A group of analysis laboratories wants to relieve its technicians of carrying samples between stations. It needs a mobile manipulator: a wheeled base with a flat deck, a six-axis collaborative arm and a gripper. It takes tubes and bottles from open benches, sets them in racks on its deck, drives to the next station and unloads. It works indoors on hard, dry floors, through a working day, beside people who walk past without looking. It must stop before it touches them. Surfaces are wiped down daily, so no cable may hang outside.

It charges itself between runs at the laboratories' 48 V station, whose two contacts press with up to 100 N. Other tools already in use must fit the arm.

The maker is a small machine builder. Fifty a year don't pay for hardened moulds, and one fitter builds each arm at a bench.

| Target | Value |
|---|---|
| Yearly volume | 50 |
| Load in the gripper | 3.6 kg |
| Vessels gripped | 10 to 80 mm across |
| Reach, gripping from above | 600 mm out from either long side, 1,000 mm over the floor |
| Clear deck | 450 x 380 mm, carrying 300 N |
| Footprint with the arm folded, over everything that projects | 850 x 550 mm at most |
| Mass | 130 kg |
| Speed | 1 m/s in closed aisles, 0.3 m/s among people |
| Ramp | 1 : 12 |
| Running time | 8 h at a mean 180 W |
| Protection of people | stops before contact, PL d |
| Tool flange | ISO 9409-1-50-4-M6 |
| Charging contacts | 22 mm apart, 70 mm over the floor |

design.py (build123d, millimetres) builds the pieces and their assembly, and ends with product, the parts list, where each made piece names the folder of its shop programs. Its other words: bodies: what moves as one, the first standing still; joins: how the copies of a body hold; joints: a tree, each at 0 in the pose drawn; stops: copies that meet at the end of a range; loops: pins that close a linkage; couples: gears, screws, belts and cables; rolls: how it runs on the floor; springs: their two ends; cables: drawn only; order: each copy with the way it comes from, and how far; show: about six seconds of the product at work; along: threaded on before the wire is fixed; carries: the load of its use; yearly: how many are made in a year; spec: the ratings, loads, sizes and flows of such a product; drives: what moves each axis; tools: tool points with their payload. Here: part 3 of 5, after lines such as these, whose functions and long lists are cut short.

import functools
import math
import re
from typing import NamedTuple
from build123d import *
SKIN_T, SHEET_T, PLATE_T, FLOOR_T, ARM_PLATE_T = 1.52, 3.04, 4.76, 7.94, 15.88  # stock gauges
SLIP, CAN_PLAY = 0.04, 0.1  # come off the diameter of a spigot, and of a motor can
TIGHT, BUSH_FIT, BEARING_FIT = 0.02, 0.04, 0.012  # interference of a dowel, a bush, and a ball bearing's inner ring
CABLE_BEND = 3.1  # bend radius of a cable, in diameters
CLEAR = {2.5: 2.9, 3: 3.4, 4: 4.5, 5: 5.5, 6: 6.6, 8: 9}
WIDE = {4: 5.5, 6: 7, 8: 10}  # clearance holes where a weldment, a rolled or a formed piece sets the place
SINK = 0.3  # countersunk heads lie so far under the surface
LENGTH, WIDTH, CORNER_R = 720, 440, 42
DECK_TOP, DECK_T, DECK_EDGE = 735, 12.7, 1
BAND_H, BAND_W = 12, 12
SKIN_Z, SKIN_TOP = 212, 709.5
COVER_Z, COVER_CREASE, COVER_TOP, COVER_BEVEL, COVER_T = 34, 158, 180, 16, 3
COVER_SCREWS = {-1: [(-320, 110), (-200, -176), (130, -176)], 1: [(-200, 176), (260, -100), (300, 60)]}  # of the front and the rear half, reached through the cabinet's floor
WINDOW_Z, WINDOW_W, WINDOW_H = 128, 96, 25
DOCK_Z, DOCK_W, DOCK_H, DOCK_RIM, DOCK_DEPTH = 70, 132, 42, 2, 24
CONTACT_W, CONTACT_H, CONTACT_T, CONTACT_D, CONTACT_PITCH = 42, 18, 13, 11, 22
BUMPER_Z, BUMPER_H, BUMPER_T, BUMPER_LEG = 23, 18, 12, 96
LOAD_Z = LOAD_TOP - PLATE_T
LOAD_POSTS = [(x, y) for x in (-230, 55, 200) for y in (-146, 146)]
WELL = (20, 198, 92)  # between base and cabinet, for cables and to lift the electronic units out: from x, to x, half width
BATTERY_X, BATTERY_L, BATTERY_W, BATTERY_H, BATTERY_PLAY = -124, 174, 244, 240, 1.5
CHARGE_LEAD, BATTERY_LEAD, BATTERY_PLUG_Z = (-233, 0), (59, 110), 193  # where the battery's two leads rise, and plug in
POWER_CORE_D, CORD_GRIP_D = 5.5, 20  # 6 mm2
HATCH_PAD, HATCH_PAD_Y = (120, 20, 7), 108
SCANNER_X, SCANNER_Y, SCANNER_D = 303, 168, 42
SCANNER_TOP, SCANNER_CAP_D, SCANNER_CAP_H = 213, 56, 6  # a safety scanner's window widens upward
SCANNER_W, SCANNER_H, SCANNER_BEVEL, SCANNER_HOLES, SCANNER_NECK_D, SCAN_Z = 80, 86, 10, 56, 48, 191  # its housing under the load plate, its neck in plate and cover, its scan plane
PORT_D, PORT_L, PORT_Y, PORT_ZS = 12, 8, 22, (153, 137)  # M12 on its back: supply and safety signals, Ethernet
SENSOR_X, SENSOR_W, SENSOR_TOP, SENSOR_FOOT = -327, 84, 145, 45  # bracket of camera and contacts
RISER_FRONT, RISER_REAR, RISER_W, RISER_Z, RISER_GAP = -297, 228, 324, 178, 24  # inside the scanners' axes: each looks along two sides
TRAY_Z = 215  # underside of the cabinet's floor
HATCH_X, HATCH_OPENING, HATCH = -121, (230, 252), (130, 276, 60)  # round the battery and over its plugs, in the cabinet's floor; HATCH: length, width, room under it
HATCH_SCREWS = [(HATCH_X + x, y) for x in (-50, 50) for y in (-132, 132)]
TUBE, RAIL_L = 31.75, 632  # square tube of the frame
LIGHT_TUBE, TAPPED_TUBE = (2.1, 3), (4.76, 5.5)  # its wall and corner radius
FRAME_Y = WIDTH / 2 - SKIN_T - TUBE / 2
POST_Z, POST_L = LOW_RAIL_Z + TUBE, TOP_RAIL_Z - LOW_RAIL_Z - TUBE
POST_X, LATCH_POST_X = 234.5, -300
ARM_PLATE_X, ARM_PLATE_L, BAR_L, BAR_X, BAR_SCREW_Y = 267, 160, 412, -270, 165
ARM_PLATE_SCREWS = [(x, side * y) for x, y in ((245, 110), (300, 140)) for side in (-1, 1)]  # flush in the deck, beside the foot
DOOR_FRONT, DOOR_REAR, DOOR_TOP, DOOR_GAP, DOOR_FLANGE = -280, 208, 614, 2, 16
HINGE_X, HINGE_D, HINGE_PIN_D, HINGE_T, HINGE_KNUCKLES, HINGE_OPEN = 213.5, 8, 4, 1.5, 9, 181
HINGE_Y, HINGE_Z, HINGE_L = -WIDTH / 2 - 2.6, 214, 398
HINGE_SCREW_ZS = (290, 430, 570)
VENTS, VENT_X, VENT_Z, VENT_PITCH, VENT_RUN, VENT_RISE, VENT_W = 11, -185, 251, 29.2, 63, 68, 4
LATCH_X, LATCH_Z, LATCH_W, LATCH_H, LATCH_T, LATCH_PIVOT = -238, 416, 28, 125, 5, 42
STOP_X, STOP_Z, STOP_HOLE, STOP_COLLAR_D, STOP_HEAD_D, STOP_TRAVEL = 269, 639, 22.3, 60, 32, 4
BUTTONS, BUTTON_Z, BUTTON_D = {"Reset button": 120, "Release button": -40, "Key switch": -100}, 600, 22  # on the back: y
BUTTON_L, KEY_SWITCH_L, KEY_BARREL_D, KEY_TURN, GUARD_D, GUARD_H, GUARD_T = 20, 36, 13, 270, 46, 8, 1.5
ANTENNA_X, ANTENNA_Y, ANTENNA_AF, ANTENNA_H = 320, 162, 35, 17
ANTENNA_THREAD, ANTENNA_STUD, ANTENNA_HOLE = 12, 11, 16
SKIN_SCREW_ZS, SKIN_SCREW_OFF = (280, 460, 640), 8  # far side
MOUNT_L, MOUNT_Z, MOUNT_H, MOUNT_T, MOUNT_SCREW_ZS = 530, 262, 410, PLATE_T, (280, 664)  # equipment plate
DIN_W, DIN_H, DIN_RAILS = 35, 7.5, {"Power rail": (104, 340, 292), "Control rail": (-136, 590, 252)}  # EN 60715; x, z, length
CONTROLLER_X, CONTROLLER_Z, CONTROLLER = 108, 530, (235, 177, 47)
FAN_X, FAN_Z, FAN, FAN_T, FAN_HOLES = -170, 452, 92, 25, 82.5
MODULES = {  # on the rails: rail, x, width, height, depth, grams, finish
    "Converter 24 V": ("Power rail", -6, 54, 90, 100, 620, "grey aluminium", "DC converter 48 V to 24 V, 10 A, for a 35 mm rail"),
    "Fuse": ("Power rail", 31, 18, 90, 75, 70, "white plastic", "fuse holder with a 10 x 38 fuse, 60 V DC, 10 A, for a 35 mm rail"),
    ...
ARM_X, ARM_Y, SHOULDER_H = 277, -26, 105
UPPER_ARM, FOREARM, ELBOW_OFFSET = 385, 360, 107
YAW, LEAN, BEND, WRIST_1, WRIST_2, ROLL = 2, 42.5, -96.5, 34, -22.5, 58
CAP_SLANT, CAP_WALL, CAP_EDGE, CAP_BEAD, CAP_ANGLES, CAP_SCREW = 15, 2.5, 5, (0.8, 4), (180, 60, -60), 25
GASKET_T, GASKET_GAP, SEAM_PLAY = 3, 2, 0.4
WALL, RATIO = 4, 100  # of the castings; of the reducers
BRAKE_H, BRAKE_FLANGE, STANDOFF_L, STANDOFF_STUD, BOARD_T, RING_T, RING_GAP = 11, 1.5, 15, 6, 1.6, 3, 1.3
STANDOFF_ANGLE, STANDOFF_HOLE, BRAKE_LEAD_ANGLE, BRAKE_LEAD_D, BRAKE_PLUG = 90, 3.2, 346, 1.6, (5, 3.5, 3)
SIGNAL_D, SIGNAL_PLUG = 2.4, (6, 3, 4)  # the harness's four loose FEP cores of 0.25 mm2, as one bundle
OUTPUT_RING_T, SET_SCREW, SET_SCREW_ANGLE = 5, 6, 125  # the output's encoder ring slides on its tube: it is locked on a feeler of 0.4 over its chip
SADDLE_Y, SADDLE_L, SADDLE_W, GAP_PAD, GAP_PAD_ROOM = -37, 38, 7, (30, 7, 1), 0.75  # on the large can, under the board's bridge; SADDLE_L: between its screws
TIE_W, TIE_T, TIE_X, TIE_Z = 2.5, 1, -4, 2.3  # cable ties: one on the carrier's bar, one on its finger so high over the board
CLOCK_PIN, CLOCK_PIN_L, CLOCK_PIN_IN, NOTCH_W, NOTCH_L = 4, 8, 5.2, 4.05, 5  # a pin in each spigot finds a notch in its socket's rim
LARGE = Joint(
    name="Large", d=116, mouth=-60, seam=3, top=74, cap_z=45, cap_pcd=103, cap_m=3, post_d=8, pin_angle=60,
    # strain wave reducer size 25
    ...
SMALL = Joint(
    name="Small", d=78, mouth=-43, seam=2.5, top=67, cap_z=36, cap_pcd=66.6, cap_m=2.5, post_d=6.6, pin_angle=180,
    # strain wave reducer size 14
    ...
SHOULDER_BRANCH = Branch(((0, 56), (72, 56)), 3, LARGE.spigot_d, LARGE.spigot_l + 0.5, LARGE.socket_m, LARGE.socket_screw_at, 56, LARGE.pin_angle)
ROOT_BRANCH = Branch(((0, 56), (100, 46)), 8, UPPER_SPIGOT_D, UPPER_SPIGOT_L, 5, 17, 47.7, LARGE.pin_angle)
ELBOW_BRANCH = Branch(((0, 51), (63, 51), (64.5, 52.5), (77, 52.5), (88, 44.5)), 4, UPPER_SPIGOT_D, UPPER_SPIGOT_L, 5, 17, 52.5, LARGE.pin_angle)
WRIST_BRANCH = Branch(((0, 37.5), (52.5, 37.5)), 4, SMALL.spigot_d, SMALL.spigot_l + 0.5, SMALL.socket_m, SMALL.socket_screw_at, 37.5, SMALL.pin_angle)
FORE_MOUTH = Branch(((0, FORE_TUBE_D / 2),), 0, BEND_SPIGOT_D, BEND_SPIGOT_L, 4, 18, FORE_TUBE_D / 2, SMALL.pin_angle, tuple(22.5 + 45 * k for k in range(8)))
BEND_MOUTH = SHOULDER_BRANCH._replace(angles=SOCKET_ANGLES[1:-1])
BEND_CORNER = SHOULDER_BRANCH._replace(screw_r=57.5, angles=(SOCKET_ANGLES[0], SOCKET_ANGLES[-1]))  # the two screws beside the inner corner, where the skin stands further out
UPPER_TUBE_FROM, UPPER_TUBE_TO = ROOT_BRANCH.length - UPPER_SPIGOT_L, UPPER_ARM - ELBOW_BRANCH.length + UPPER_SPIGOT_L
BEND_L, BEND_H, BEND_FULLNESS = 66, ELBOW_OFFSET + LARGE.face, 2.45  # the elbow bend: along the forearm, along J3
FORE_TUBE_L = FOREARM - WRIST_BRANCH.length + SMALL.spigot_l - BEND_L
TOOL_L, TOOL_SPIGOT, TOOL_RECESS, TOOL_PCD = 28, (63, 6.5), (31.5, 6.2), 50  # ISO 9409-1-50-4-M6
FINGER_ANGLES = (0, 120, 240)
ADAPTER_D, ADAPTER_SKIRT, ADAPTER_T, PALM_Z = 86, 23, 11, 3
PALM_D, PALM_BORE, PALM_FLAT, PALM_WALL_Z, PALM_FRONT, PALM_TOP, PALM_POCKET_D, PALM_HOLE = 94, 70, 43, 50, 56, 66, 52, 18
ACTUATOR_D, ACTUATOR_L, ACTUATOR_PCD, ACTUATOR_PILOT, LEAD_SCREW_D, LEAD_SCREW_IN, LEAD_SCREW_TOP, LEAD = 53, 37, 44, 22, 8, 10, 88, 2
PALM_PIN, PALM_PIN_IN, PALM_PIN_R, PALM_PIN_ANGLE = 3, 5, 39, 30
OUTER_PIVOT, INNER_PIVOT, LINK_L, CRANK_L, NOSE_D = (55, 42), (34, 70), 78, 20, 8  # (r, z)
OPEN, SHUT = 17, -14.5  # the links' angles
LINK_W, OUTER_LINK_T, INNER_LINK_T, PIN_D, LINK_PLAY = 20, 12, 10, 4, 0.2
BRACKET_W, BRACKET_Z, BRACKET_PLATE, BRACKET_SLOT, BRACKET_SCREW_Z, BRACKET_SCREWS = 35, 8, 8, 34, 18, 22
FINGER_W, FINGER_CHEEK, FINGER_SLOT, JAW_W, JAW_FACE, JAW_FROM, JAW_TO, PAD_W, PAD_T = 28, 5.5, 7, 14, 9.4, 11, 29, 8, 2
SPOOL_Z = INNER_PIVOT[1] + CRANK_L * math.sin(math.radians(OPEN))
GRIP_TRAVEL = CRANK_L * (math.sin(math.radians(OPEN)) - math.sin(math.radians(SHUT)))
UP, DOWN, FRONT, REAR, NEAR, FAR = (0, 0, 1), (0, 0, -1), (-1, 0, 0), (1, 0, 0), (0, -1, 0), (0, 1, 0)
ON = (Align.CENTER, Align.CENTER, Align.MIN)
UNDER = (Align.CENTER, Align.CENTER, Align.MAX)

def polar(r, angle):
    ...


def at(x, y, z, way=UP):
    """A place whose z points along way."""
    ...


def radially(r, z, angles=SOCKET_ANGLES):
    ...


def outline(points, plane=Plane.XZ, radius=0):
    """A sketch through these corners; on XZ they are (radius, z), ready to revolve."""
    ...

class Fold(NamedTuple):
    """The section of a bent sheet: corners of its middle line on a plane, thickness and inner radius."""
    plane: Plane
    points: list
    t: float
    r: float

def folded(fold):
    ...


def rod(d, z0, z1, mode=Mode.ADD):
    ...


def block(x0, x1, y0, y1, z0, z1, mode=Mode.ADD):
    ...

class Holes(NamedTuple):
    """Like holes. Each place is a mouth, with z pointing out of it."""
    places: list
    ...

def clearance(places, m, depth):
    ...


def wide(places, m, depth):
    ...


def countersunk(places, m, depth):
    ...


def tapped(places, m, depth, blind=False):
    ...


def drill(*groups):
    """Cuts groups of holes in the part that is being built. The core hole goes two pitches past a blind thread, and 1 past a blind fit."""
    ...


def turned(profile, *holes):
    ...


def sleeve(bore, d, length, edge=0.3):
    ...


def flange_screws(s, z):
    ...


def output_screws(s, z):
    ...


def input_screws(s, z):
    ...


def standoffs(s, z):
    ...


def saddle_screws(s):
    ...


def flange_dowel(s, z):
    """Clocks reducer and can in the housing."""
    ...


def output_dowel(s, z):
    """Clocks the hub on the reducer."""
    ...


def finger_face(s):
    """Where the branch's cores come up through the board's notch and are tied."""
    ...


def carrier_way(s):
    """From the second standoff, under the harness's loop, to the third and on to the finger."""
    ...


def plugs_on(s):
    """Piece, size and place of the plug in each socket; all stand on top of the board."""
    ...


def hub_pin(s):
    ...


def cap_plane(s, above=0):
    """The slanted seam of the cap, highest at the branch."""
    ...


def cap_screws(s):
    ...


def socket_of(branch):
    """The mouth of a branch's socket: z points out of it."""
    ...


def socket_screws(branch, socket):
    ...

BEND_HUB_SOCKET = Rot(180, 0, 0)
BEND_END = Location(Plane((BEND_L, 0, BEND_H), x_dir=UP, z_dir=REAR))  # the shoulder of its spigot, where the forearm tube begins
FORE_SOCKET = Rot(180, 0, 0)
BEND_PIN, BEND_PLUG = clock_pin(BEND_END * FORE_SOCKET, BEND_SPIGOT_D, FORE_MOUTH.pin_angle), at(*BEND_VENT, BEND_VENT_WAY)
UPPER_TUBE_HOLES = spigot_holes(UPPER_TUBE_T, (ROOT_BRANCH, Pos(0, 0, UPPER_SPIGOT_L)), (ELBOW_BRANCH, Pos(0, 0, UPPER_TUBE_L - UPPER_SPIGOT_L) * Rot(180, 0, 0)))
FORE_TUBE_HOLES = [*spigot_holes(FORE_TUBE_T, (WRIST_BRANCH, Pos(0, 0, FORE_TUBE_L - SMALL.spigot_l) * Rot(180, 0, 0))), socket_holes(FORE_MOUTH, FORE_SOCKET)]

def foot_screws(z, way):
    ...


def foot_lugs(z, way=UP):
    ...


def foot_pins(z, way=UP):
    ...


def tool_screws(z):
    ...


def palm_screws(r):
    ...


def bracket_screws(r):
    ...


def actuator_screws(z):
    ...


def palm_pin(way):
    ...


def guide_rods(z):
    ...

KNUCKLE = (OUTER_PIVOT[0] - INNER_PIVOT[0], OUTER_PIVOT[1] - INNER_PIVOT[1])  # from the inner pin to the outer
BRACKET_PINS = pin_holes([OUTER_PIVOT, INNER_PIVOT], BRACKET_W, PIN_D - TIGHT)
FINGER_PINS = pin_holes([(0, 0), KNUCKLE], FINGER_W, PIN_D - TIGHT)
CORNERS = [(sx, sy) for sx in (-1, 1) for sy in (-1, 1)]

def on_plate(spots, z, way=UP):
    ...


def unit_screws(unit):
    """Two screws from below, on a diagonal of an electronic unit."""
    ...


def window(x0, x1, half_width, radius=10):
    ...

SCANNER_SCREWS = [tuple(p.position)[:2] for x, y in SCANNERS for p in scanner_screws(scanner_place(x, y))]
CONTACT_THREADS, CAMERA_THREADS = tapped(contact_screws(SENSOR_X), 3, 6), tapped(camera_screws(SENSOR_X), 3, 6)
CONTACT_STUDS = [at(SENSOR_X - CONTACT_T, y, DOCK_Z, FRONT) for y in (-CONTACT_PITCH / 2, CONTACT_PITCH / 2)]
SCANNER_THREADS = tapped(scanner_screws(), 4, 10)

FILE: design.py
def make_contact_block():
    with BuildPart() as contacts:
        block(SENSOR_X - CONTACT_T, SENSOR_X, -CONTACT_W / 2, CONTACT_W / 2, DOCK_Z - CONTACT_H / 2, DOCK_Z + CONTACT_H / 2)
        fillet(contacts.edges().filter_by(Axis.X), 2)
        drill(CONTACT_THREADS, Holes(CONTACT_STUDS, 6, 5.5))
    return contacts.part


def make_contact_stud():
    return turned([(0, -5), (3, -5, 0.4), (3, 0), (CONTACT_D / 2, 0), (CONTACT_D / 2, 3, 1), (0, 3)])


def make_depth_camera():
    with BuildPart() as camera:
        with BuildSketch(Plane.YZ.offset(SENSOR_X)):
            with Locations((0, WINDOW_Z)):
                SlotOverall(90, 24)
        extrude(amount=-25)
        drill(CAMERA_THREADS, Holes([at(SENSOR_X - 25, y, WINDOW_Z, FRONT) for y in (-30, -8, 20, 33)], 8, 1))
    return camera.part


def make_scanner():
    """z = 0 is the shoulder that lies under the load plate; its window looks to -x and to both sides."""
    r, neck, cap = SCANNER_W / 2, SCANNER_NECK_D / 2, SCANNER_CAP_D / 2
    bottom, sill, top = SCANNER_TOP - SCANNER_H - LOAD_Z, COVER_TOP - LOAD_Z, SCANNER_TOP - LOAD_Z
    with BuildPart() as scanner:
        block(0, r, -r, r, bottom, 0)
        fillet(scanner.edges().filter_by(Axis.Z).group_by(Axis.X)[-1], 8)
        revolve(outline([(0, bottom), (r, bottom), (r, 0, SCANNER_BEVEL), (neck, 0), (neck, sill), (SCANNER_D / 2, sill), (cap, top - SCANNER_CAP_H), (cap, top, 1.5), (0, top)]), Axis.Z)
        with Locations(*[at(r, PORT_Y, z - LOAD_Z, REAR) for z in PORT_ZS]):
            rod(PORT_D, 0, PORT_L)
        drill(SCANNER_THREADS)
    return scanner.part


def make_bumper():
    """The rear one; the front one is the same, turned round."""
    with BuildPart() as bumper:
        with BuildSketch() as plan:
            RectangleRounded(LENGTH + 2 * BUMPER_T, WIDTH + 2 * BUMPER_T, CORNER_R + BUMPER_T)
            with Locations((LENGTH / 2 - BUMPER_LEG, 0)):
                Rectangle(LENGTH, 2 * WIDTH, align=(Align.MIN, Align.CENTER), mode=Mode.INTERSECT)
            fillet(plan.vertices().group_by(Axis.X)[0], 9)
        extrude(amount=BUMPER_H)
        fillet(bumper.edges().filter_by(Axis.Z, reverse=True), 6)
        with BuildSketch():
            RectangleRounded(LENGTH, WIDTH, CORNER_R)
        extrude(amount=BUMPER_H, mode=Mode.SUBTRACT)
        with BuildSketch(Plane.XY.offset(BUMPER_H / 2)):  # the groove between its two ribs
            Rectangle(2 * LENGTH, 2 * WIDTH)
            RectangleRounded(LENGTH + 2 * BUMPER_T - 2, WIDTH + 2 * BUMPER_T - 2, CORNER_R + BUMPER_T - 1, mode=Mode.SUBTRACT)
        extrude(amount=0.8, both=True, mode=Mode.SUBTRACT)
    return bumper.part


def make_battery():
    with BuildPart() as battery:
        Box(BATTERY_L, BATTERY_W, BATTERY_H, align=ON)
        fillet(battery.edges().filter_by(Axis.Z), 6)
    return battery.part


def unit_threads(unit):
    return tapped(on_plate(unit_screws(unit), 0, DOWN), 4, 8)


def make_floor_unit(unit):
    """A finned electronic unit that stands on the chassis floor."""
    x, length, width, height = unit
    with BuildPart() as case:
        block(x - length / 2, x + length / 2, -width / 2, width / 2, 0, height)
        with Locations((x, 0, height / 2)):
            with GridLocations(12, width, int(length / 12) - 2, 2):
                Box(6, 6, height - 12, mode=Mode.SUBTRACT)
        drill(unit_threads(unit))
    return case.part


RISER_L = RISER_REAR - RISER_FRONT
RISER_FOLD = Fold(Plane.XY, [(-RISER_L / 2 + SHEET_T / 2, RISER_GAP - RISER_W / 2), (-RISER_L / 2 + SHEET_T / 2, (RISER_W - SHEET_T) / 2), (RISER_L / 2 - RISER_GAP, (RISER_W - SHEET_T) / 2)], SHEET_T, 3)


def make_riser_half():
    """Two of them close the riser, and leave two of its corners open for the scanners."""
    with BuildPart() as riser:
        extrude(folded(RISER_FOLD), TRAY_Z - RISER_Z, UP)
    return riser.part


HATCH_THREADS = tapped(on_plate(HATCH_SCREWS, SHEET_T), 3, SHEET_T)


def make_cabinet_floor():
    inset = SKIN_T + 1
    with BuildPart() as floor:
        with BuildSketch():
            RectangleRounded(LENGTH - 2 * inset, WIDTH - 2 * inset, CORNER_R - inset)
            window(*WELL)
            with Locations(*COVER_SCREWS[-1], *COVER_SCREWS[1], *SCANNER_SCREWS):  # for the driver
                Circle(6, mode=Mode.SUBTRACT)
            with Locations((HATCH_X, 0)):
                RectangleRounded(*HATCH_OPENING, 5, mode=Mode.SUBTRACT)
            with Locations(BATTERY_LEAD):
                Circle(CORD_GRIP_D / 2, mode=Mode.SUBTRACT)
            with Locations(*LOAD_POSTS):
                Circle(WIDE[8] / 2, mode=Mode.SUBTRACT)
        extrude(amount=SHEET_T)
        drill(HATCH_THREADS)
    return floor.part


HATCH_SIDE = (BATTERY_W + SKIN_T) / 2 + BATTERY_PLAY
HATCH_FOLD = Fold(Plane.YZ, [(-HATCH[1] / 2, SKIN_T / 2), (-HATCH_SIDE, SKIN_T / 2), (-HATCH_SIDE, HATCH[2] + SKIN_T / 2),
                             (HATCH_SIDE, HATCH[2] + SKIN_T / 2), (HATCH_SIDE, SKIN_T / 2), (HATCH[1] / 2, SKIN_T / 2)], SKIN_T, 1)


def make_battery_hatch():
    """Bent up over the battery's top, and open at both ends, over the plugs."""
    with BuildPart() as hatch:
        extrude(Pos(HATCH_X - HATCH[0] / 2) * folded(HATCH_FOLD), HATCH[0], REAR)
        drill(clearance(on_plate(HATCH_SCREWS, SKIN_T), 3, SKIN_T))
    return hatch.part


def make_hatch_pad():
    """Squeezed between hatch and battery."""
    with BuildPart() as pad:
        with BuildSketch():
            RectangleRounded(*HATCH_PAD[:2], 3)
        extrude(amount=HATCH_PAD[2])
    return pad.part


def square_tube(wall, r, length, *holes):
    with BuildPart() as tube:
        with BuildSketch():
            RectangleRounded(TUBE, TUBE, r)
            RectangleRounded(TUBE - 2 * wall, TUBE - 2 * wall, r - wall, mode=Mode.SUBTRACT)
        extrude(amount=length)
        drill(*holes)
    return tube.part


PANEL_POST_THREADS = [tapped([at(x, TUBE / 2, z - POST_Z, FAR) for x in (-SKIN_SCREW_OFF, SKIN_SCREW_OFF) for z in SKIN_SCREW_ZS], 4, TAPPED_TUBE[0] + 0.5),
                      tapped([at(0, -TUBE / 2, z - POST_Z, NEAR) for z in MOUNT_SCREW_ZS], 4, TAPPED_TUBE[0] + 0.5)]
HINGE_POST_THREADS = [tapped([at(-TUBE / 2, 0, z - POST_Z, FRONT) for z in HINGE_SCREW_ZS], 4, TAPPED_TUBE[0] + 0.5)]


def make_frame_rail():
    return square_tube(*LIGHT_TUBE, RAIL_L)


def make_latch_post():
    return square_tube(*LIGHT_TUBE, POST_L)


def make_hinge_post():
    return square_tube(*TAPPED_TUBE, POST_L, *HINGE_POST_THREADS)


def make_panel_post():
    return square_tube(*TAPPED_TUBE, POST_L, *PANEL_POST_THREADS)


ARM_SEAT = Pos(ARM_X, ARM_Y)
BAR_SCREWS = [(BAR_X, -BAR_SCREW_Y), (BAR_X, BAR_SCREW_Y)]
ANTENNAS = [(ANTENNA_X, -ANTENNA_Y), (ANTENNA_X, ANTENNA_Y)]
HARNESS_HOLE = 24
ARM_PLATE_HOLES = [clearance([ARM_SEAT * p for p in foot_screws(ARM_PLATE_T, UP)], 8, ARM_PLATE_T), tapped(on_plate(ARM_PLATE_SCREWS, ARM_PLATE_T), 5, ARM_PLATE_T)]
BAR_HOLES = wide(on_plate([(0, y) for _, y in BAR_SCREWS], ARM_PLATE_T), 6, ARM_PLATE_T)


def make_arm_plate():
    with BuildPart() as plate:
        with BuildSketch():
            with Locations((ARM_PLATE_X, 0)):
                RectangleRounded(ARM_PLATE_L, BAR_L, 30)
            with Locations((ARM_X, ARM_Y)):
                Circle(HARNESS_HOLE / 2, mode=Mode.SUBTRACT)
            with Locations(*ANTENNAS):
                Circle(ANTENNA_HOLE / 2, mode=Mode.SUBTRACT)
        extrude(amount=ARM_PLATE_T)
        drill(*ARM_PLATE_HOLES)
    return plate.part


def make_deck_bar():
    with BuildPart() as bar:
        Box(TUBE, BAR_L, ARM_PLATE_T, align=ON)
        drill(BAR_HOLES)
    return bar.part


# ================================================================ deck, skin and door
DECK_HOLES = [tapped(on_plate(BAR_SCREWS, 0, DOWN), 6, 8, True), tapped([ARM_SEAT * p for p in foot_lugs(0, DOWN)], 6, DECK_T), tapped(on_plate(ANTENNAS, 0, DOWN), ANTENNA_THREAD, DECK_T),
              clearance([ARM_SEAT * p for p in foot_screws(0, DOWN)], 8, DECK_T), Holes([ARM_SEAT * p for p in foot_pins(0, DOWN)], 6 - TIGHT, DECK_T, "ream"),
              countersunk(on_plate(ARM_PLATE_SCREWS, DECK_T), 5, DECK_T), Holes([ARM_SEAT * at(0, 0, 0, DOWN)], HARNESS_HOLE, DECK_T)]


def make_deck():
    with BuildPart() as deck:
        with BuildSketch():
            RectangleRounded(LENGTH, WIDTH, CORNER_R)
        extrude(amount=DECK_T)
        chamfer(deck.edges().group_by(Axis.Z)[-1], DECK_EDGE)
        drill(*DECK_HOLES)
    return deck.part


def make_band():
    with BuildPart() as band:
        with BuildSketch():
            RectangleRounded(LENGTH, WIDTH, CORNER_R)
            RectangleRounded(LENGTH - 2 * BAND_W, WIDTH - 2 * BAND_W, CORNER_R - BAND_W, mode=Mode.SUBTRACT)
        extrude(amount=BAND_H)
    return band.part


def make_antenna():
    r, stud = ANTENNA_AF / math.sqrt(3) + 0.2, ANTENNA_THREAD / 2
    with BuildPart() as antenna:
        revolve(outline([(0, -ANTENNA_STUD), (stud, -ANTENNA_STUD, 1.2), (stud, 0), (r, 0), (r, ANTENNA_H, 3.2), (0, ANTENNA_H)]), Axis.Z)
        with BuildSketch():
            RegularPolygon(ANTENNA_AF / 2, 6, major_radius=False)
        extrude(amount=2 * ANTENNA_H, both=True, mode=Mode.INTERSECT)
    return antenna.part


SKIN_X, SKIN_Y = (LENGTH - SKIN_T) / 2, (WIDTH - SKIN_T) / 2
SKIN_FOLD = Fold(Plane.XY, [(-POST_X - 0.5, SKIN_Y), (-SKIN_X, SKIN_Y), (-SKIN_X, -SKIN_Y), (SKIN_X, -SKIN_Y), (SKIN_X, SKIN_Y), (POST_X + 0.5, SKIN_Y)], SKIN_T, CORNER_R - SKIN_T)
SIDE_PLANE = Plane.XZ.offset(WIDTH / 2)


def far_side_screws(off):
    return [at(side * (POST_X + off), WIDTH / 2, z, FAR) for side in (-1, 1) for z in SKIN_SCREW_ZS]


BUTTON_PLACES = {name: at(LENGTH / 2, y, BUTTON_Z, REAR) for name, y in BUTTONS.items()}


def make_skin():
    with BuildPart() as skin:
        extrude(Pos(0, 0, SKIN_Z) * folded(SKIN_FOLD), SKIN_TOP - SKIN_Z, UP)
        extrude(outline([(DOOR_FRONT - DOOR_GAP, 0), (2 * HINGE_X - DOOR_REAR, 0), (2 * HINGE_X - DOOR_REAR, DOOR_TOP + DOOR_GAP), (DOOR_FRONT - DOOR_GAP, DOOR_TOP + DOOR_GAP)], SIDE_PLANE, 3),
                2 * SKIN_T, both=True, mode=Mode.SUBTRACT)
        drill(Holes([at(STOP_X, -WIDTH / 2, STOP_Z, NEAR), *BUTTON_PLACES.values()], STOP_HOLE, SKIN_T), wide(far_side_screws(SKIN_SCREW_OFF), 4, SKIN_T))
    return skin.part


def make_service_panel():
    """Closes the far side; drawn flat, y up from the floor."""
    with BuildPart() as panel:
        with BuildSketch():
            with Locations((0, (SKIN_Z + SKIN_TOP) / 2)):
                RectangleRounded(2 * POST_X - 1, SKIN_TOP - SKIN_Z, 2)
            with Locations(*[(p.position.X, p.position.Z) for p in far_side_screws(-SKIN_SCREW_OFF)]):
                Circle(WIDE[4] / 2, mode=Mode.SUBTRACT)
            with Locations((FAN_X, FAN_Z)):
                with GridLocations(0, 10, 1, 10):
                    SlotOverall(FAN - 10, VENT_W, mode=Mode.SUBTRACT)
        extrude(amount=SKIN_T)
    return panel.part


DOOR_FOLD = Fold(Plane.YZ, [(DOOR_FLANGE - WIDTH / 2, DOOR_TOP - SKIN_T / 2), (-SKIN_Y, DOOR_TOP - SKIN_T / 2), (-SKIN_Y, SKIN_Z + SKIN_T / 2), (DOOR_FLANGE - WIDTH / 2, SKIN_Z + SKIN_T / 2)], SKIN_T, 1)
RIB_FOLD = Fold(Plane.XY, [(20, SKIN_T / 2), (0, SKIN_T / 2), (0, DOOR_FLANGE)], SKIN_T, 1.6)
RIB_Z, RIB_L = 330, 270
LATCH_CUT = (20, 108)


def make_door():
    with BuildPart() as door:
        extrude(Pos(DOOR_FRONT) * folded(DOOR_FOLD), DOOR_REAR - DOOR_FRONT, REAR)
        with BuildSketch(SIDE_PLANE):
            with Locations(*[(VENT_X + VENT_RUN / 2 + k * VENT_PITCH, VENT_Z + VENT_RISE / 2) for k in range(VENTS)]):
                SlotOverall(math.hypot(VENT_RUN, VENT_RISE) + VENT_W, VENT_W, rotation=math.degrees(math.atan2(VENT_RISE, VENT_RUN)))
            with Locations((LATCH_X, LATCH_Z)):
                SlotOverall(LATCH_CUT[1], LATCH_CUT[0], rotation=90)
        extrude(amount=-SKIN_T, mode=Mode.SUBTRACT)
    return door.part


def make_door_rib():
    """Spot-welded behind the door, beside the latch."""
    with BuildPart() as rib:
        extrude(folded(RIB_FOLD), RIB_L, UP)
    return rib.part


def hinge_knuckles(first):
    step = HINGE_L / HINGE_KNUCKLES
    return [(k * step + 0.15, (k + 1) * step - 0.15) for k in range(first, HINGE_KNUCKLES, 2)]


HINGE_BACK = SKIN_T - WIDTH / 2 - HINGE_Y  # the door's inner face, from the pin
HINGE_POST = POST_X - TUBE / 2 - HINGE_X  # the post's face, from the pin
HINGE_LEAF = (POST_Z + 2 - HINGE_Z, HINGE_L - 3)  # the leaves keep clear of the frame's lower rail


def hinge_screws(x):
    return [at(x, -FRAME_Y - HINGE_Y, z - HINGE_Z, FRONT) for z in HINGE_SCREW_ZS]


def make_hinge_frame_leaf():
    with BuildPart() as leaf:
        block(HINGE_POST - HINGE_T, HINGE_POST, HINGE_BACK + 0.2, 28, *HINGE_LEAF)
        for z0, z1 in hinge_knuckles(0):
            rod(HINGE_D, z0, z1)
            block(HINGE_D / 2 - HINGE_T, HINGE_POST - 0.5, 0, HINGE_BACK + HINGE_T, max(z0, HINGE_LEAF[0]), min(z1, HINGE_LEAF[1]))
        rod(HINGE_PIN_D, 3, HINGE_L, Mode.SUBTRACT)
        drill(clearance(hinge_screws(HINGE_POST - HINGE_T), 4, HINGE_T))
    return leaf.part


def make_hinge_door_leaf():
    with BuildPart() as leaf:
        block(-26, -HINGE_D / 2 - 0.5, HINGE_BACK, HINGE_BACK + HINGE_T, *HINGE_LEAF)
        for z0, z1 in hinge_knuckles(1):
            rod(HINGE_D, z0, z1)
            block(-HINGE_D / 2 - 1, HINGE_T - HINGE_D / 2, 0, HINGE_BACK + HINGE_T, z0, z1)
        rod(HINGE_PIN_D + 0.1, 0, HINGE_L, Mode.SUBTRACT)
    return leaf.part


def make_hinge_pin():
    return turned([(0, 3), (HINGE_PIN_D / 2, 3, 0.8), (HINGE_PIN_D / 2, HINGE_L, 0.3), (0, HINGE_L)])


LATCH_DEPTH = SKIN_T + TUBE  # from the door's face to the back of the post


def make_latch_housing():
    """z points out of the door, y up."""
    with BuildPart() as case:
        with BuildSketch():
            SlotOverall(LATCH_H, LATCH_W, rotation=90)
        extrude(amount=LATCH_T)
        fillet(case.edges().group_by(Axis.Z)[-1], 2)
        with BuildSketch():
            SlotOverall(LATCH_CUT[1] - 0.3, LATCH_CUT[0] - 0.3, rotation=90)
        extrude(amount=-14)
        with Locations((0, 0, -SKIN_T)):  # its spring catches
            with GridLocations(LATCH_CUT[0] - 1, 60, 2, 2):
                Box(2.2, 12, 3, align=UNDER)
        with Locations((0, -LATCH_PIVOT, LATCH_T)):  # finger recess
            Cylinder(7.5, 16, mode=Mode.SUBTRACT)
        with Locations((0, LATCH_PIVOT)):
            rod(8.1, -14, LATCH_T, Mode.SUBTRACT)
    return case.part


def make_latch_handle():
    with BuildPart() as handle:
        with BuildSketch(Plane.XY.offset(LATCH_T + 0.1)):
            with Locations((0, 8 - LATCH_PIVOT)):
                SlotOverall(2 * LATCH_PIVOT, 16, rotation=90)
        extrude(amount=3.5)
        fillet(handle.edges().group_by(Axis.Z)[-1], 1.5)
        rod(8, -LATCH_DEPTH, LATCH_T + 0.1)
        rod(13, -17, -14.1)
    return handle.part


def make_latch_cam():
    """Reaches behind the post."""
    with BuildPart() as cam:
        block(LATCH_POST_X - LATCH_X + 4, 8, -8, 8, -LATCH_DEPTH - 3, -LATCH_DEPTH)
        fillet(cam.edges().filter_by(Axis.Z), 5)
    return cam.part


STOP_COLLAR_T = 1.5


def make_stop_collar():
    r = STOP_COLLAR_D / 2
    return turned([(STOP_HOLE / 2, 0), (r, 0), (r, 4, 1), (r - 4, 4), (r - 8, STOP_COLLAR_T), (STOP_HOLE / 2, STOP_COLLAR_T)])


def make_stop_body():
    return turned([(0, -13), (11, -13), (11, STOP_COLLAR_T), (14.5, STOP_COLLAR_T), (14.5, 7, 1), (9.1, 7), (9.1, -STOP_TRAVEL), (0, -STOP_TRAVEL)])


def make_stop_head():
    with BuildPart() as head:
        rod(STOP_HEAD_D, 7 + STOP_TRAVEL, 22)
        fillet(head.edges().group_by(Axis.Z)[-1], 4)
        rod(18, 0.2, 7 + STOP_TRAVEL)
    return head.part


def make_stop_nut():
    return sleeve(22, 29, 6)


def make_push_button():
    """A piezo button: nothing in it moves."""
    r = BUTTON_D / 2
    return turned([(0, -BUTTON_L), (r, -BUTTON_L, 0.8), (r, 0), (r + 3, 0), (r + 3, 2, 1), (r - 2, 2), (r - 4, 1), (0, 1)])


def make_button_guard():
    """A gloved thumb reaches the release button in it, a leg that leans on it doesn't."""
    r = GUARD_D / 2
    return turned([(STOP_HOLE / 2, 0), (r, 0), (r, GUARD_H, 0.5), (r - 3, GUARD_H, 0.5), (r - 3, GUARD_T), (STOP_HOLE / 2, GUARD_T)])


def make_key_switch():
    """Chooses the one joint that the release button frees."""
    r, bore = BUTTON_D / 2, KEY_BARREL_D / 2 + 0.05
    return turned([(0, -KEY_SWITCH_L), (r, -KEY_SWITCH_L, 0.8), (r, 0), (r + 3, 0), (r + 3, 5, 1.5), (bore, 5), (bore, -15.1), (0, -15.1)])


def make_key_barrel():
    """The key is out."""
    with BuildPart() as barrel:
        rod(KEY_BARREL_D, -15, 5)
        block(-3.5, 3.5, -1, 1, -12, 5, Mode.SUBTRACT)
    return barrel.part


def make_stop_contacts():
    with BuildPart() as contacts:
        block(-13, 13, -15, 15, -19, -13)
        with GridLocations(10, 0, 2, 1):
            block(-4.8, 4.8, -19, 19, -47, -19)
    return contacts.part


# ================================================================ equipment: x along the cabinet, y up, z out of the plate's face
MOUNT_SCREWS = [(side * POST_X, z) for side in (-1, 1) for z in MOUNT_SCREW_ZS]
CONTROLLER_SCREWS = [(CONTROLLER_X + sx * (CONTROLLER[0] / 2 - 20), CONTROLLER_Z + sy * (CONTROLLER[1] / 2 + 8)) for sx, sy in CORNERS]
FAN_SCREWS = [(FAN_X + sx * FAN_HOLES / 2, FAN_Z + sy * FAN_HOLES / 2) for sx, sy in CORNERS]


def rail_screws(x, z, length):
    return [(x + side * (length / 2 - 8), z) for side in (-1, 1)]


MOUNT_THREADS = tapped(on_plate(CONTROLLER_SCREWS + FAN_SCREWS + [spot for rail in DIN_RAILS.values() for spot in rail_screws(*rail)], 0), 4, MOUNT_T)

def make_equipment_plate():
    with BuildPart() as plate:
        with BuildSketch():
            with Locations((0, MOUNT_Z + MOUNT_H / 2)):
                RectangleRounded(MOUNT_L, MOUNT_H, 5)
            with Locations(*MOUNT_SCREWS):
                Circle(WIDE[4] / 2, mode=Mode.SUBTRACT)
            with Locations((FAN_X, FAN_Z)):
                Circle(FAN / 2 - 2, mode=Mode.SUBTRACT)
        extrude(amount=-MOUNT_T)
        drill(MOUNT_THREADS)
    return plate.part


def make_din_rail(length):
    with BuildPart() as rail:
        block(-length / 2, length / 2, -13.5, 13.5, 0, DIN_H)
        block(-length / 2, length / 2, -DIN_W / 2, DIN_W / 2, DIN_H - 1, DIN_H)
        block(-length / 2, length / 2, -12.5, 12.5, 1, DIN_H, Mode.SUBTRACT)
        drill(clearance(on_plate(rail_screws(0, 0, length), 1), 4, 1))
    return rail.part


def make_module(name):
    """A unit that snaps on a rail; z = 0 is the rail's face."""
    _, _, width, height, depth, *_ = MODULES[name]
    with BuildPart() as case:
        block(-width / 2, width / 2, -height / 2, height / 2, 0, depth - 12)
        block(-width / 2, width / 2, -height / 4, height / 4, 0, depth)
        with PolarLocations(0, 2):  # catches
            block(-8, 8, DIN_W / 2, DIN_W / 2 + 1.5, -5, 0)
            block(-8, 8, DIN_W / 2 - 0.6, DIN_W / 2, -2.5, -1)
    return case.part


def make_arm_controller():
    length, height, depth = CONTROLLER
    with BuildPart() as case:
        Box(length, height, depth, align=ON)
        Box(length, height + 32, 2, align=ON)
        with Locations((0, 0, depth)):
            with GridLocations(12, 0, 17, 1):
                Box(6, height - 30, 8, mode=Mode.SUBTRACT)
        drill(clearance(on_plate([(x - CONTROLLER_X, y - CONTROLLER_Z) for x, y in CONTROLLER_SCREWS], 2), 4, 2))
    return case.part


def make_fan():
    with BuildPart() as fan:
        with BuildSketch():
            RectangleRounded(FAN, FAN, 5)
            with GridLocations(FAN_HOLES, FAN_HOLES, 2, 2):
                Circle(CLEAR[4] / 2, mode=Mode.SUBTRACT)
        extrude(amount=FAN_T)
        rod(FAN - 4, 0, FAN_T, Mode.SUBTRACT)
        rod(36, 2, FAN_T)
        with PolarLocations(0, 8):  # guard
            block(0, FAN / 2 - 1, -1, 1, FAN_T - 3, FAN_T)
        with Locations((0, 0, FAN_T / 2 - 1)):
            with PolarLocations(29, 7):
                Box(26, 20, 1.2, rotation=(40, 0, 0))
    return fan.part


# ================================================================ putting it together
COPIES, BODIES, JOINS, JOINTS, COUPLES, DRIVES, STOPS, LOOPS, SPRINGS, CABLES, SCREWS = {}, {"base": []}, [], [], [], [], [], [], [], [], {}
SCREW_KINDS = {"Cap": ("ISO4762", "blackened steel"), "Button": ("ISO7380", "stainless steel"), "Sunk": ("ISO10642", "blackened steel"),
               "White": ("ISO10642", "white paint"), "White button": ("ISO7380", "white paint"), "Set": ("ISO4026", "blackened steel"),
               "White set": ("ISO4026", "white paint")}


def point(frame, x=0, y=0, z=0):
    return tuple((frame * Pos(x, y, z)).position)


def heading(frame, way=UP):
    return tuple(Vector(point(frame, *way)) - frame.position)


def copy_of(piece, body, place):
    COPIES.setdefault(piece, []).append(place)
    name = f"{piece}-{len(COPIES[piece])}"
    BODIES.setdefault(body, []).append(name)
    return name


def join(kind, first, *others):
    JOINS.extend([first, other, kind] for other in others)


def joint(name, kind, on, moves, frame, way=UP, **more):
    JOINTS.append({"name": name, "type": kind, "on": on, "moves": moves, "at": point(frame), "axis": heading(frame, way), **more})


class Bench:
    """A sub-assembly. Places and ways are given in its frame; what is put on it belongs to its body, unless another is named."""

    def __init__(self, name, body, frame=Location()):
        self.name, self.body, self.frame, self.steps = name, body, frame, []

    def step(self, names, way=UP, travel=60, path=None, **more):
        moves = {"path": [heading(self.frame, move) for move in path]} if path else {"from": heading(self.frame, way), "travel": travel}
        self.steps.append({"put": list(names), **(moves if self.steps and "in_place" not in more else {}), **more})

    def put(self, piece, place=Location(), body=None, **how):
        return self.unit((piece, place, body), **how)[0]

    def unit(self, *parts, **how):
        """Parts (piece, place, body) that go in at one step."""
        names = [copy_of(piece, body or self.body, self.frame * place) for piece, place, body in parts]
        self.step(names, **how)
        return names

    def screw(self, kind, m, length, places, body=None, then=()):
        """Screws on these seats; then: the further way out, where they sit in a closed room. All but a cover's go in with thread-locking compound."""
        piece, ways = f"{kind} screw M{m}x{length}", {}
        SCREWS[piece] = {"bought": f"{SCREW_KINDS[kind][0]} M{m}x{length}", "finish": SCREW_KINDS[kind][1]}
        for place in places:
            seat = place * Pos(0, 0, -SINK) if SCREW_KINDS[kind][0] == "ISO10642" else place
            ways.setdefault(tuple(round(v, 5) + 0 for v in heading(place)), []).append(copy_of(piece, body or self.body, self.frame * seat))
        for way, names in ways.items():
            self.step(names, way, length + 6, then and [Vector(way) * (length + 15), *then])
        return [name for names in ways.values() for name in names]

    def press_pin(self, holder, place, d=CLOCK_PIN, length=CLOCK_PIN_L, depth=CLOCK_PIN_IN, body=None):
        """A dowel, pressed so deep into the hole whose mouth is at this place."""
        join("press", holder, self.put(f"Dowel {d}x{length}", place * Pos(0, 0, -depth), body, way=heading(place), travel=length + 6))

    def take(self, group, **how):
        self.steps.append({"group": group.name, "steps": group.steps})
        self.step([f"@{group.name}"], **how)


def lead(d, finish, *way):
    """A cable along (body, point) corners, rounded to a little over three diameters."""
    spots, through = [Vector(p) for _, p in way], []
    runs = [(b - a).normalized() for a, b in zip(spots, spots[1:])]
    for (body, _), p, before, after in zip(way, spots, runs[:1] + runs, runs + runs[-1:]):
        half, r = math.radians(before.get_angle(after)) / 2, CABLE_BEND * d
        bend = [(p, after)] if half < 0.01 else [(p - before * r * math.tan(half), before), (p + (after - before).normalized() * r * (1 / math.cos(half) - 1), (before + after).normalized()),
                                                 (p + after * r * math.tan(half), after)]
        through += [[body, tuple(q), tuple(run)] for q, run in bend if not through or (q - Vector(through[-1][1])).length > 2]
    CABLES.append({"d": d, "finish": finish, "through": through})


def on(body, *points, frame=Location()):
    return [(body, point(frame, *p)) for p in points]


# ---------------------------------------------------------------- the arm's frames
def behind(s, frame, branch):
    """The housing whose branch holds the hub at this frame."""
    return frame * Pos(0, 0, s.face) * socket_of(branch).inverse()


HUB_1 = Pos(ARM_X, ARM_Y, DECK_TOP + SHOULDER_H)
HOUSING_1 = HUB_1 * Rot(0, 0, 90 + YAW)
HUB_2 = HOUSING_1 * socket_of(SHOULDER_BRANCH) * Pos(0, 0, -LARGE.face)
HOUSING_2 = HUB_2 * Rot(0, 0, LEAN)
HOUSING_3 = HOUSING_2 * Pos(UPPER_ARM) * Rot(0, 0, 180)
HUB_3 = HOUSING_2 * Pos(UPPER_ARM) * Rot(0, 0, BEND)
ELBOW = HUB_3 * Pos(0, 0, LARGE.face) * BEND_HUB_SOCKET
HOUSING_4 = ELBOW * Pos(FOREARM, 0, BEND_H) * Rot(0, 0, 180)
HUB_4 = HOUSING_4 * Rot(0, 0, WRIST_1)
HOUSING_5 = behind(SMALL, HUB_4, WRIST_BRANCH)
HUB_5 = HOUSING_5 * Rot(0, 0, WRIST_2)
HOUSING_6 = behind(SMALL, HUB_5, WRIST_BRANCH)
HUB_6 = HOUSING_6 * Rot(0, 0, ROLL)
TOOL = HUB_6 * Pos(0, 0, SMALL.face) * Rot(180, 0, 0)
GRIPPER = TOOL * Pos(0, 0, TOOL_L)
ALONG_X = Location(Plane((0, 0, 0), x_dir=UP, z_dir=REAR))


def arm_joint(name, s, housing_piece, frame, body, hub_frame, hub_body, hub_piece, shoulder=None):
    """Builds one joint on the bench. The first takes the shoulder joint before its foot, which would be in the driver's way."""
    size, spin, turn = s.name, f"{name} rotor", frame.inverse() * hub_frame
    drive = Bench(f"{name} drive", body, frame)
    _, flexspline, generator = drive.unit((f"{size} reducer housing", Location(), body), (f"{size} reducer output", turn, hub_body), (f"{size} wave generator", Location(), spin))
    bearing = (f"{size} bearing outer ring", Pos(0, 0, s.can_floor), body), (f"{size} bearing inner ring", Pos(0, 0, s.can_floor), spin)
    if s is SMALL:  # the bearing is pressed on the bare shaft, whose flange stands on the anvil
        spindle = Bench(f"{name} shaft", spin, frame)
        shaft = spindle.put(f"{size} rotor shaft")
        outer, inner = spindle.unit(*bearing, travel=40)
        drive.take(spindle)
    else:
        shaft = drive.put(f"{size} rotor shaft", body=spin)
    drive.screw("Cap", s.input_m, s.input_screw, input_screws(s, s.input + s.shaft_grip), spin)
    rotor = drive.put(f"{size} rotor", Pos(0, 0, s.rotor_z), spin, travel=70)
    if s is LARGE:  # this bearing covers the shaft's screws, so it follows them; an anvil backs the shaft through the reducer's bore
        outer, inner = drive.unit(*bearing, travel=40)
    motor = Bench(f"{name} motor", body, frame)
    can = motor.put(f"{size} motor can")
    stator, _ = motor.unit((f"{size} stator", Pos(0, 0, s.stack_z), body), (f"{size} windings", Pos(0, 0, s.stack_z), body), way=DOWN, travel=70)
    drive.take(motor, travel=100)
    drive.unit((f"{size} brake", Pos(0, 0, s.can_top), body), (f"{size} brake disc", Pos(0, 0, s.can_top), spin), travel=30)
    drive.unit(*[("Standoff", p, body) for p in standoffs(s, s.can_top + BRAKE_FLANGE)], travel=30)
    drive.put(f"{size} encoder shim", Pos(0, 0, s.shim_z), spin, travel=20)
    motor_ring = drive.put(f"{size} motor encoder ring", Pos(0, 0, s.motor_ring_z), spin, travel=20)

    bench = Bench(name, body, frame)
    case = bench.put(housing_piece)
    bench.press_pin(case, flange_dowel(s, s.ledge), s.dowel_d, s.dowel_l, s.dowel_l - s.hub_t)
    bench.take(drive, way=DOWN, travel=120)
    bench.screw("Cap", s.flange_m, s.flange_screw, flange_screws(s, s.seat - s.flange_t + s.flange_m + 0.2))
    join("press", case, bench.put(f"{size} hub seal", Pos(0, 0, s.seal_z), way=DOWN, travel=20))
    if shoulder:
        bench.take(shoulder, way=REAR)
        bench.screw("White", s.socket_m, s.socket_screw, socket_screws(SHOULDER_BRANCH, socket_of(SHOULDER_BRANCH)))
    output = Bench(f"{name} output", hub_body, hub_frame)
    hub = output.put(hub_piece)
    output.press_pin(hub, Pos(output_dowel(s, s.output).position), s.dowel_d, s.dowel_l, s.hub_t)
    ring = ("Large seam ring" if s is LARGE else "Small seam ring", Pos(0, 0, s.face))
    if hub_piece == "Foot":
        output.put(*ring, travel=20)
    tube = output.put(f"{size} cable tube", travel=30)
    liner = output.put(f"{size} tube liner", travel=140)
    bench.take(output, way=DOWN, travel=140)
    bench.screw("Cap", s.output_m, s.output_screw, [turn * p for p in output_screws(s, s.hub_face + s.output_m + 0.3)], hub_body)
    if hub_piece != "Foot":
        bench.put(ring[0], turn * ring[1], hub_body, way=DOWN, travel=25)
        bench.press_pin(hub, turn * hub_pin(s), body=hub_body)
    if s.saddle:
        join("glue", can, bench.put("Gap pad", Pos(0, SADDLE_Y, s.board_z - GAP_PAD_ROOM), travel=40))  # it is self-adhesive
    wired, plugs = Bench(f"{name} board", body, frame), plugs_on(s)
    board = wired.put(f"{size} drive board", Pos(0, 0, s.board_z))
    join("solder", board, *wired.unit(*[(piece, place, None) for piece, _, place in plugs.values()], travel=15))
    join("press", board, wired.put(f"{size} support bush", Pos(0, 0, s.board_top), travel=15))
    bench.take(wired, travel=50)
    first, *posts = standoffs(s, s.board_top)
    bench.screw("Button", 3, 6, [first, *[p * Pos(0, 0, BOARD_T) for p in saddle_screws(s)]])
    bench.unit(*[("Short standoff", p, body) for p in posts], travel=30)
    bench.put(f"{size} output encoder ring", Pos(0, 0, s.output_ring_z) * Rot(0, 0, SET_SCREW_ANGLE), hub_body, travel=30)
    bench.screw("Set", 3, SET_SCREW, radially((s.journal_d - SLIP) / 2 + SET_SCREW, s.output_ring_z + OUTPUT_RING_T / 2, [SET_SCREW_ANGLE]), hub_body, then=[(0, 0, 40)])
    carrier = bench.put(f"{size} harness carrier", travel=40)
    bench.screw("Sunk", 3, s.carrier_screw, standoffs(s, s.carrier_top)[1:])
    on_finger = Location(Plane((finger_face(s), 0, s.board_top + TIE_Z), x_dir=DOWN, z_dir=REAR))
    for cores, place in ((SMALL if name == "elbow" else s, Pos(TIE_X, s.loop[1], s.carrier_top)), (s, on_finger)):
        join("tie", bench.put(f"{cores.name} cable tie", place, in_place="tied"), carrier)
    lid = Bench(f"{name} cap", body, frame)
    cap = lid.put(f"{size} cap")
    gasket = lid.put(f"{size} gasket", cap_plane(s, GASKET_GAP - GASKET_T).location, way=DOWN, travel=30)
    bench.take(lid, travel=60)
    bench.screw("Cap", s.cap_m, CAP_SCREW, cap_screws(s), then=[(0, 0, 20)])

    join("glue", shaft, rotor, motor_ring)
    join("press", shaft, inner)
    join("glue", can, stator, outer)
    join("glue", tube, hub)
    join("press", tube, liner)
    join("glue", cap, gasket)
    joint(spin, "hinge", body, spin, frame)
    COUPLES.append({"follows": spin, "drive": name, "ratio": RATIO if name in ("base turn", "shoulder") else -RATIO, "between": [generator, flexspline], "unit": True})
    DRIVES.append({"joint": name, "by": [stator, rotor], "brake": True, "speed": 180, **({"rated": 126, "peak": 157} if s is LARGE else {"rated": 14, "peak": 28})})
    for socket, d, finish, angle, z, out_r in (("motor", s.lead_d, "orange plastic", s.lead_angle, s.stack_z + s.stack + s.winding, s.lead_out),
                                               ("brake", BRAKE_LEAD_D, "red plastic", BRAKE_LEAD_ANGLE, s.can_top + BRAKE_FLANGE, s.board_d / 2 + BRAKE_LEAD_D)):
        _, (*_, plug_h), place = plugs[socket]  # the lead comes up round the board's edge, and loops over into its socket
        root, edge, end = polar(s.lead_r, angle), polar(out_r, angle), point(place, z=plug_h)
        apex = end[2] + CABLE_BEND * d
        lead(d, finish, *on(body, (*root, z), (*root, s.can_top + BRAKE_FLANGE + 3.5), (*edge, s.board_z - 3.5), (*edge, apex), (*end[:2], apex), end, frame=frame))
    return bench


# The harness has no jacket: plus, minus and the signal bundle lie loose, side by side. A run is a stretch of its way, as three lists of (body, point).
def ribbon(core_d):
    return -(core_d + SIGNAL_D) / 2, (core_d - SIGNAL_D) / 2, core_d


def straight(body, frame, core_d, *points):
    return [on(body, *[(x, y + off, z) for x, y, z in points], frame=frame) for off in ribbon(core_d)]


def twisted(bodies, frame, onward, core_d, start, end, lie=FAR):
    """From start to end, while it turns from the way it lies in the frame to the onward frame's y."""
    a, b, across = Vector(point(frame, *start)), Vector(point(frame, *end)), Vector(heading(frame, lie))
    turn, steps = across.get_signed_angle(Vector(heading(onward, FAR)), b - a), len(bodies) - 1
    return [[(body, tuple(a + (b - a) * k / steps + across.rotate(Axis((0, 0, 0), b - a), turn * k / steps) * off)) for k, body in enumerate(bodies)] for off in ribbon(core_d)]


def over_board(s, frame, body, core_d, power, signal, corners):
    """Up from two sockets to the carrier's height, and on through corners(off)."""
    (_, (length, _, height), poles), (*_, pins) = plugs_on(s)[power], plugs_on(s)[signal]
    starts = [point(poles, 0, -length / 4, height), point(poles, 0, length / 4, height), point(pins, z=SIGNAL_PLUG[2])]
    level = s.carrier_top + max(core_d, SIGNAL_D) / 2 + 0.02
    return [on(body, start, *[(x, y, level) for x, y in (start[:2], *corners(off))], frame=frame) for start, off in zip(starts, ribbon(core_d))]


def joined(*runs):
    return [sum(cable, []) for cable in zip(*runs)]


def backward(run):
    return [cable[::-1] for cable in run]


def hollow_way(s, frame, body, hub_body, onward, core_d, power="axis power"):
    """From the board through its tie, round a loose loop that gives 12 of length, and down the lined tube, where it twists as the joint turns."""
    (x, y), start = s.loop, carrier_way(s)[1][0]
    loop = lambda off: [(start, y + off), (x - off, y + off), (x - off, -off), (0, -off)]
    return joined(over_board(s, frame, body, core_d, power, "axis signal", loop), twisted([body] * 3 + [hub_body] * 2, frame, onward, core_d, (0, 0, s.can_top), (0, 0, s.output), NEAR))


def branch_way(s, frame, body):
    """From the board through its tie, down beside the motor can and into the branch."""
    return joined(over_board(s, frame, body, s.core_d, "branch power", "branch signal", lambda off: [(s.harness_r, off)]), straight(body, frame, s.core_d, (s.harness_r, 0, 0)))


def harness(core_d, *runs):
    for d, finish, way in zip((core_d, core_d, SIGNAL_D), ("red plastic", "black plastic", "grey plastic"), joined(*runs)):
        lead(d, finish, *way)


def build_gripper():
    palm = Bench("gripper", "tool", GRIPPER)
    body = palm.put("Palm")
    motor, screw = palm.unit(("Gripper motor", Location(), None), ("Lead screw", Location(), "lead screw"), way=DOWN, travel=100)
    palm.screw("Cap", 3, 6, actuator_screws(PALM_FRONT - 3.2))
    join("press", body, *palm.unit(*[(f"Dowel {PIN_D}x{BRACKET_W}", place, None) for place in guide_rods(PALM_WALL_Z + 0.2)], travel=45))
    slide = Bench("spool", "spool", GRIPPER * Pos(0, 0, SPOOL_Z))
    spool, nut = slide.put("Spool"), slide.put("Lead nut", travel=25)
    join("press", spool, nut)
    palm.take(slide, travel=30)
    joint("grip", "slide", "tool", "spool", slide.frame, DOWN, range=[0, round(GRIP_TRAVEL, 2)])
    joint("lead screw", "hinge", "tool", "lead screw", GRIPPER)
    COUPLES.append({"follows": "lead screw", "drive": "grip", "ratio": 360 / LEAD, "between": [screw, nut], "unit": True})
    DRIVES.append({"joint": "grip", "by": [motor, screw], "rated": 750, "peak": 1100, "speed": 12})  # 64 N on each pad: at a friction of 0.6 they hold 115 N
    reach = polar(LINK_L, 90 - OPEN)
    for k, angle in enumerate(FINGER_ANGLES, 1):
        inner, outer, tip = (f"{part} {k}" for part in ("inner link", "outer link", "finger"))
        bench = Bench(f"finger {k}", "tool", GRIPPER * Rot(0, 0, angle))
        knuckle, heel, finger_place = (Pos(r, 0, z) for r, z in (INNER_PIVOT, OUTER_PIVOT, (INNER_PIVOT[0] + reach[0], INNER_PIVOT[1] + reach[1])))
        bracket = bench.put("Finger bracket")
        bench.put("Inner link", knuckle * Rot(0, OPEN, 0), inner)
        bench.put("Outer link", heel * Rot(0, OPEN, 0), outer, way=REAR)
        finger = bench.put("Finger", finger_place, tip)
        for holder, owner, pins, place in ((bracket, "tool", BRACKET_PINS, Location()), (finger, tip, FINGER_PINS, finger_place)):
            join("press", holder, *bench.unit(*[(f"Dowel {PIN_D}x{pins.depth}", place * p * Pos(0, 0, -pins.depth), owner) for p in pins.places], way=NEAR, travel=45))
        join("glue", finger, bench.put("Finger pad", finger_place * Location(Plane((-JAW_FACE, 0, (JAW_FROM + JAW_TO) / 2), x_dir=UP, z_dir=FRONT)), tip, way=FRONT, travel=10))
        palm.take(bench, path=[(*polar(14, angle), 0), (*polar(60, angle), 20)])
        palm.screw("Cap", 4, 12, [Rot(0, 0, angle) * p for p in bracket_screws(PALM_FLAT + BRACKET_PLATE - 4)])
        joint(inner, "hinge", "tool", inner, bench.frame * knuckle, FAR)
        joint(outer, "hinge", "tool", outer, bench.frame * heel, FAR)
        joint(tip, "hinge", inner, tip, bench.frame * finger_place, FAR)
        axis = heading(bench.frame, FAR)
        LOOPS.append({"between": [tip, outer], "at": point(bench.frame * finger_place, KNUCKLE[0], 0, KNUCKLE[1]), "axis": axis})
        LOOPS.append({"between": ["spool", inner], "type": "slot", "at": point(bench.frame * knuckle * Rot(0, OPEN, 0), -CRANK_L), "axis": axis, "along": heading(bench.frame, REAR)})
    return palm


def build_arm():
    arm = Bench("arm", "base")
    links = ["base", "shoulder", "upper arm", "forearm", "wrist 1", "wrist 2", "tool"]
    axes = [("base turn", HUB_1, YAW), ("shoulder", HUB_2, LEAN), ("elbow", HUB_3, BEND), ("wrist 1", HUB_4, WRIST_1), ("wrist 2", HUB_5, WRIST_2), ("tool roll", HUB_6, ROLL)]
    for (name, frame, posed), parent, child in zip(axes, links, links[1:]):
        limit = 165 if name == "elbow" else 360
        joint(name, "hinge", parent, child, frame, range=[-limit - posed, limit - posed])

    def fasten(branch, socket, body, length, kind="White"):
        arm.screw(kind, branch.screw_m, length, socket_screws(branch, socket), body)

    shoulder = arm_joint("shoulder", LARGE, "Root housing", HOUSING_2, "upper arm", HUB_2, "shoulder", "Large hub")
    arm.take(arm_joint("base turn", LARGE, "Shoulder housing", HOUSING_1, "shoulder", HUB_1, "base", "Foot", shoulder))
    upper = Bench("upper tube", "upper arm", HOUSING_2 * Pos(UPPER_TUBE_FROM) * ALONG_X)
    tube = upper.put("Upper tube")
    for place in UPPER_TUBE_HOLES[1].places:
        upper.press_pin(tube, place)
    arm.take(upper, way=heading(HOUSING_2, REAR))
    fasten(ROOT_BRANCH, HOUSING_2 * socket_of(ROOT_BRANCH), "upper arm", 12)
    arm.take(arm_joint("elbow", LARGE, "Elbow housing", HOUSING_3, "upper arm", HUB_3, "forearm", "Large hub"), way=heading(HOUSING_2, REAR))
    fasten(ELBOW_BRANCH, HOUSING_3 * socket_of(ELBOW_BRANCH), "upper arm", 20)
    elbow = Bench("elbow bend", "forearm", ELBOW)
    bend = elbow.put("Elbow bend")
    elbow.press_pin(bend, BEND_PIN)
    elbow.screw("Set", 5, 5, [BEND_PLUG * Pos(0, 0, -SINK)])
    forearm = Bench("forearm tube", "forearm", ELBOW * BEND_END)
    tube = forearm.put("Forearm tube")
    forearm.put("Small seam ring", way=DOWN, travel=25)
    forearm.put("Small seam ring", Pos(0, 0, FORE_TUBE_L - SMALL.spigot_l - SMALL.seam + SEAM_PLAY), travel=25)
    forearm.press_pin(tube, FORE_TUBE_HOLES[1].places[0])
    elbow.take(forearm, way=REAR)
    elbow.screw("White", FORE_MOUTH.screw_m, 10, socket_screws(FORE_MOUTH, BEND_END * FORE_SOCKET))
    join("glue", bend, tube)  # retaining compound takes up the play
    arm.take(elbow, way=heading(ELBOW))
    for side in (BEND_MOUTH, BEND_CORNER):
        fasten(side, ELBOW * BEND_HUB_SOCKET, "forearm", LARGE.socket_screw)
    for name, frame, body, hub_frame, hub_body in (("wrist 1", HOUSING_4, "forearm", HUB_4, "wrist 1"), ("wrist 2", HOUSING_5, "wrist 1", HUB_5, "wrist 2"), ("tool roll", HOUSING_6, "wrist 2", HUB_6, "tool")):
        arm.take(arm_joint(name, SMALL, "Wrist housing", frame, body, hub_frame, hub_body, "Small hub"), way=heading(frame, FRONT), travel=40)
        fasten(WRIST_BRANCH, frame * socket_of(WRIST_BRANCH), body, SMALL.socket_screw)
    join("glue", *[arm.put(piece, TOOL, "tool", way=heading(TOOL)) for piece in ("Tool flange", "Tool socket")])
    fasten(WRIST_BRANCH, TOOL * Rot(180, 0, 0), "tool", SMALL.socket_screw, "Sunk")
    adapter = Bench("adapter", "tool", GRIPPER)
    plate = adapter.put("Gripper adapter")
    join("press", plate, adapter.put("Dowel 6x16", Pos(TOOL_PCD / 2, 0, -6), travel=30))
    adapter.press_pin(plate, palm_pin(UP), PALM_PIN, 2 * PALM_PIN_IN, PALM_PIN_IN)
    arm.take(adapter, way=heading(TOOL))
    arm.screw("Cap", 6, 12, [GRIPPER * p for p in tool_screws(ADAPTER_T - 6.3)], "tool")
    arm.take(build_gripper(), way=heading(TOOL))
    arm.screw("Sunk", 3, 16, [GRIPPER * p for p in palm_screws(PALM_D / 2)], "tool")

    heavy, light = LARGE.core_d, SMALL.core_d
    harness(heavy, branch_way(LARGE, HOUSING_1, "shoulder"), backward(hollow_way(LARGE, HOUSING_2, "upper arm", "shoulder", HOUSING_1, heavy)))
    harness(heavy, branch_way(LARGE, HOUSING_2, "upper arm"), twisted(["upper arm"] * 5, HOUSING_2, HOUSING_3, heavy, (UPPER_TUBE_FROM, 0, 0), (UPPER_TUBE_TO, 0, 0)),
            backward(branch_way(LARGE, HOUSING_3, "upper arm")))
    harness(light, hollow_way(LARGE, HOUSING_3, "upper arm", "forearm", HOUSING_4, light, "wrists"), straight("forearm", HOUSING_4, light, (FOREARM, 0, 0)),
            backward(branch_way(SMALL, HOUSING_4, "forearm")))
    harness(light, hollow_way(SMALL, HOUSING_4, "forearm", "wrist 1", HOUSING_5, light), backward(branch_way(SMALL, HOUSING_5, "wrist 1")))
    harness(light, hollow_way(SMALL, HOUSING_5, "wrist 1", "wrist 2", HOUSING_6, light), backward(branch_way(SMALL, HOUSING_6, "wrist 2")))
    harness(light, hollow_way(SMALL, HOUSING_6, "wrist 2", "tool", HUB_6, light), straight("tool", HUB_6, light, (0, 0, SMALL.face - WRIST_BRANCH.socket_l)))
    return arm


ROLLING = []
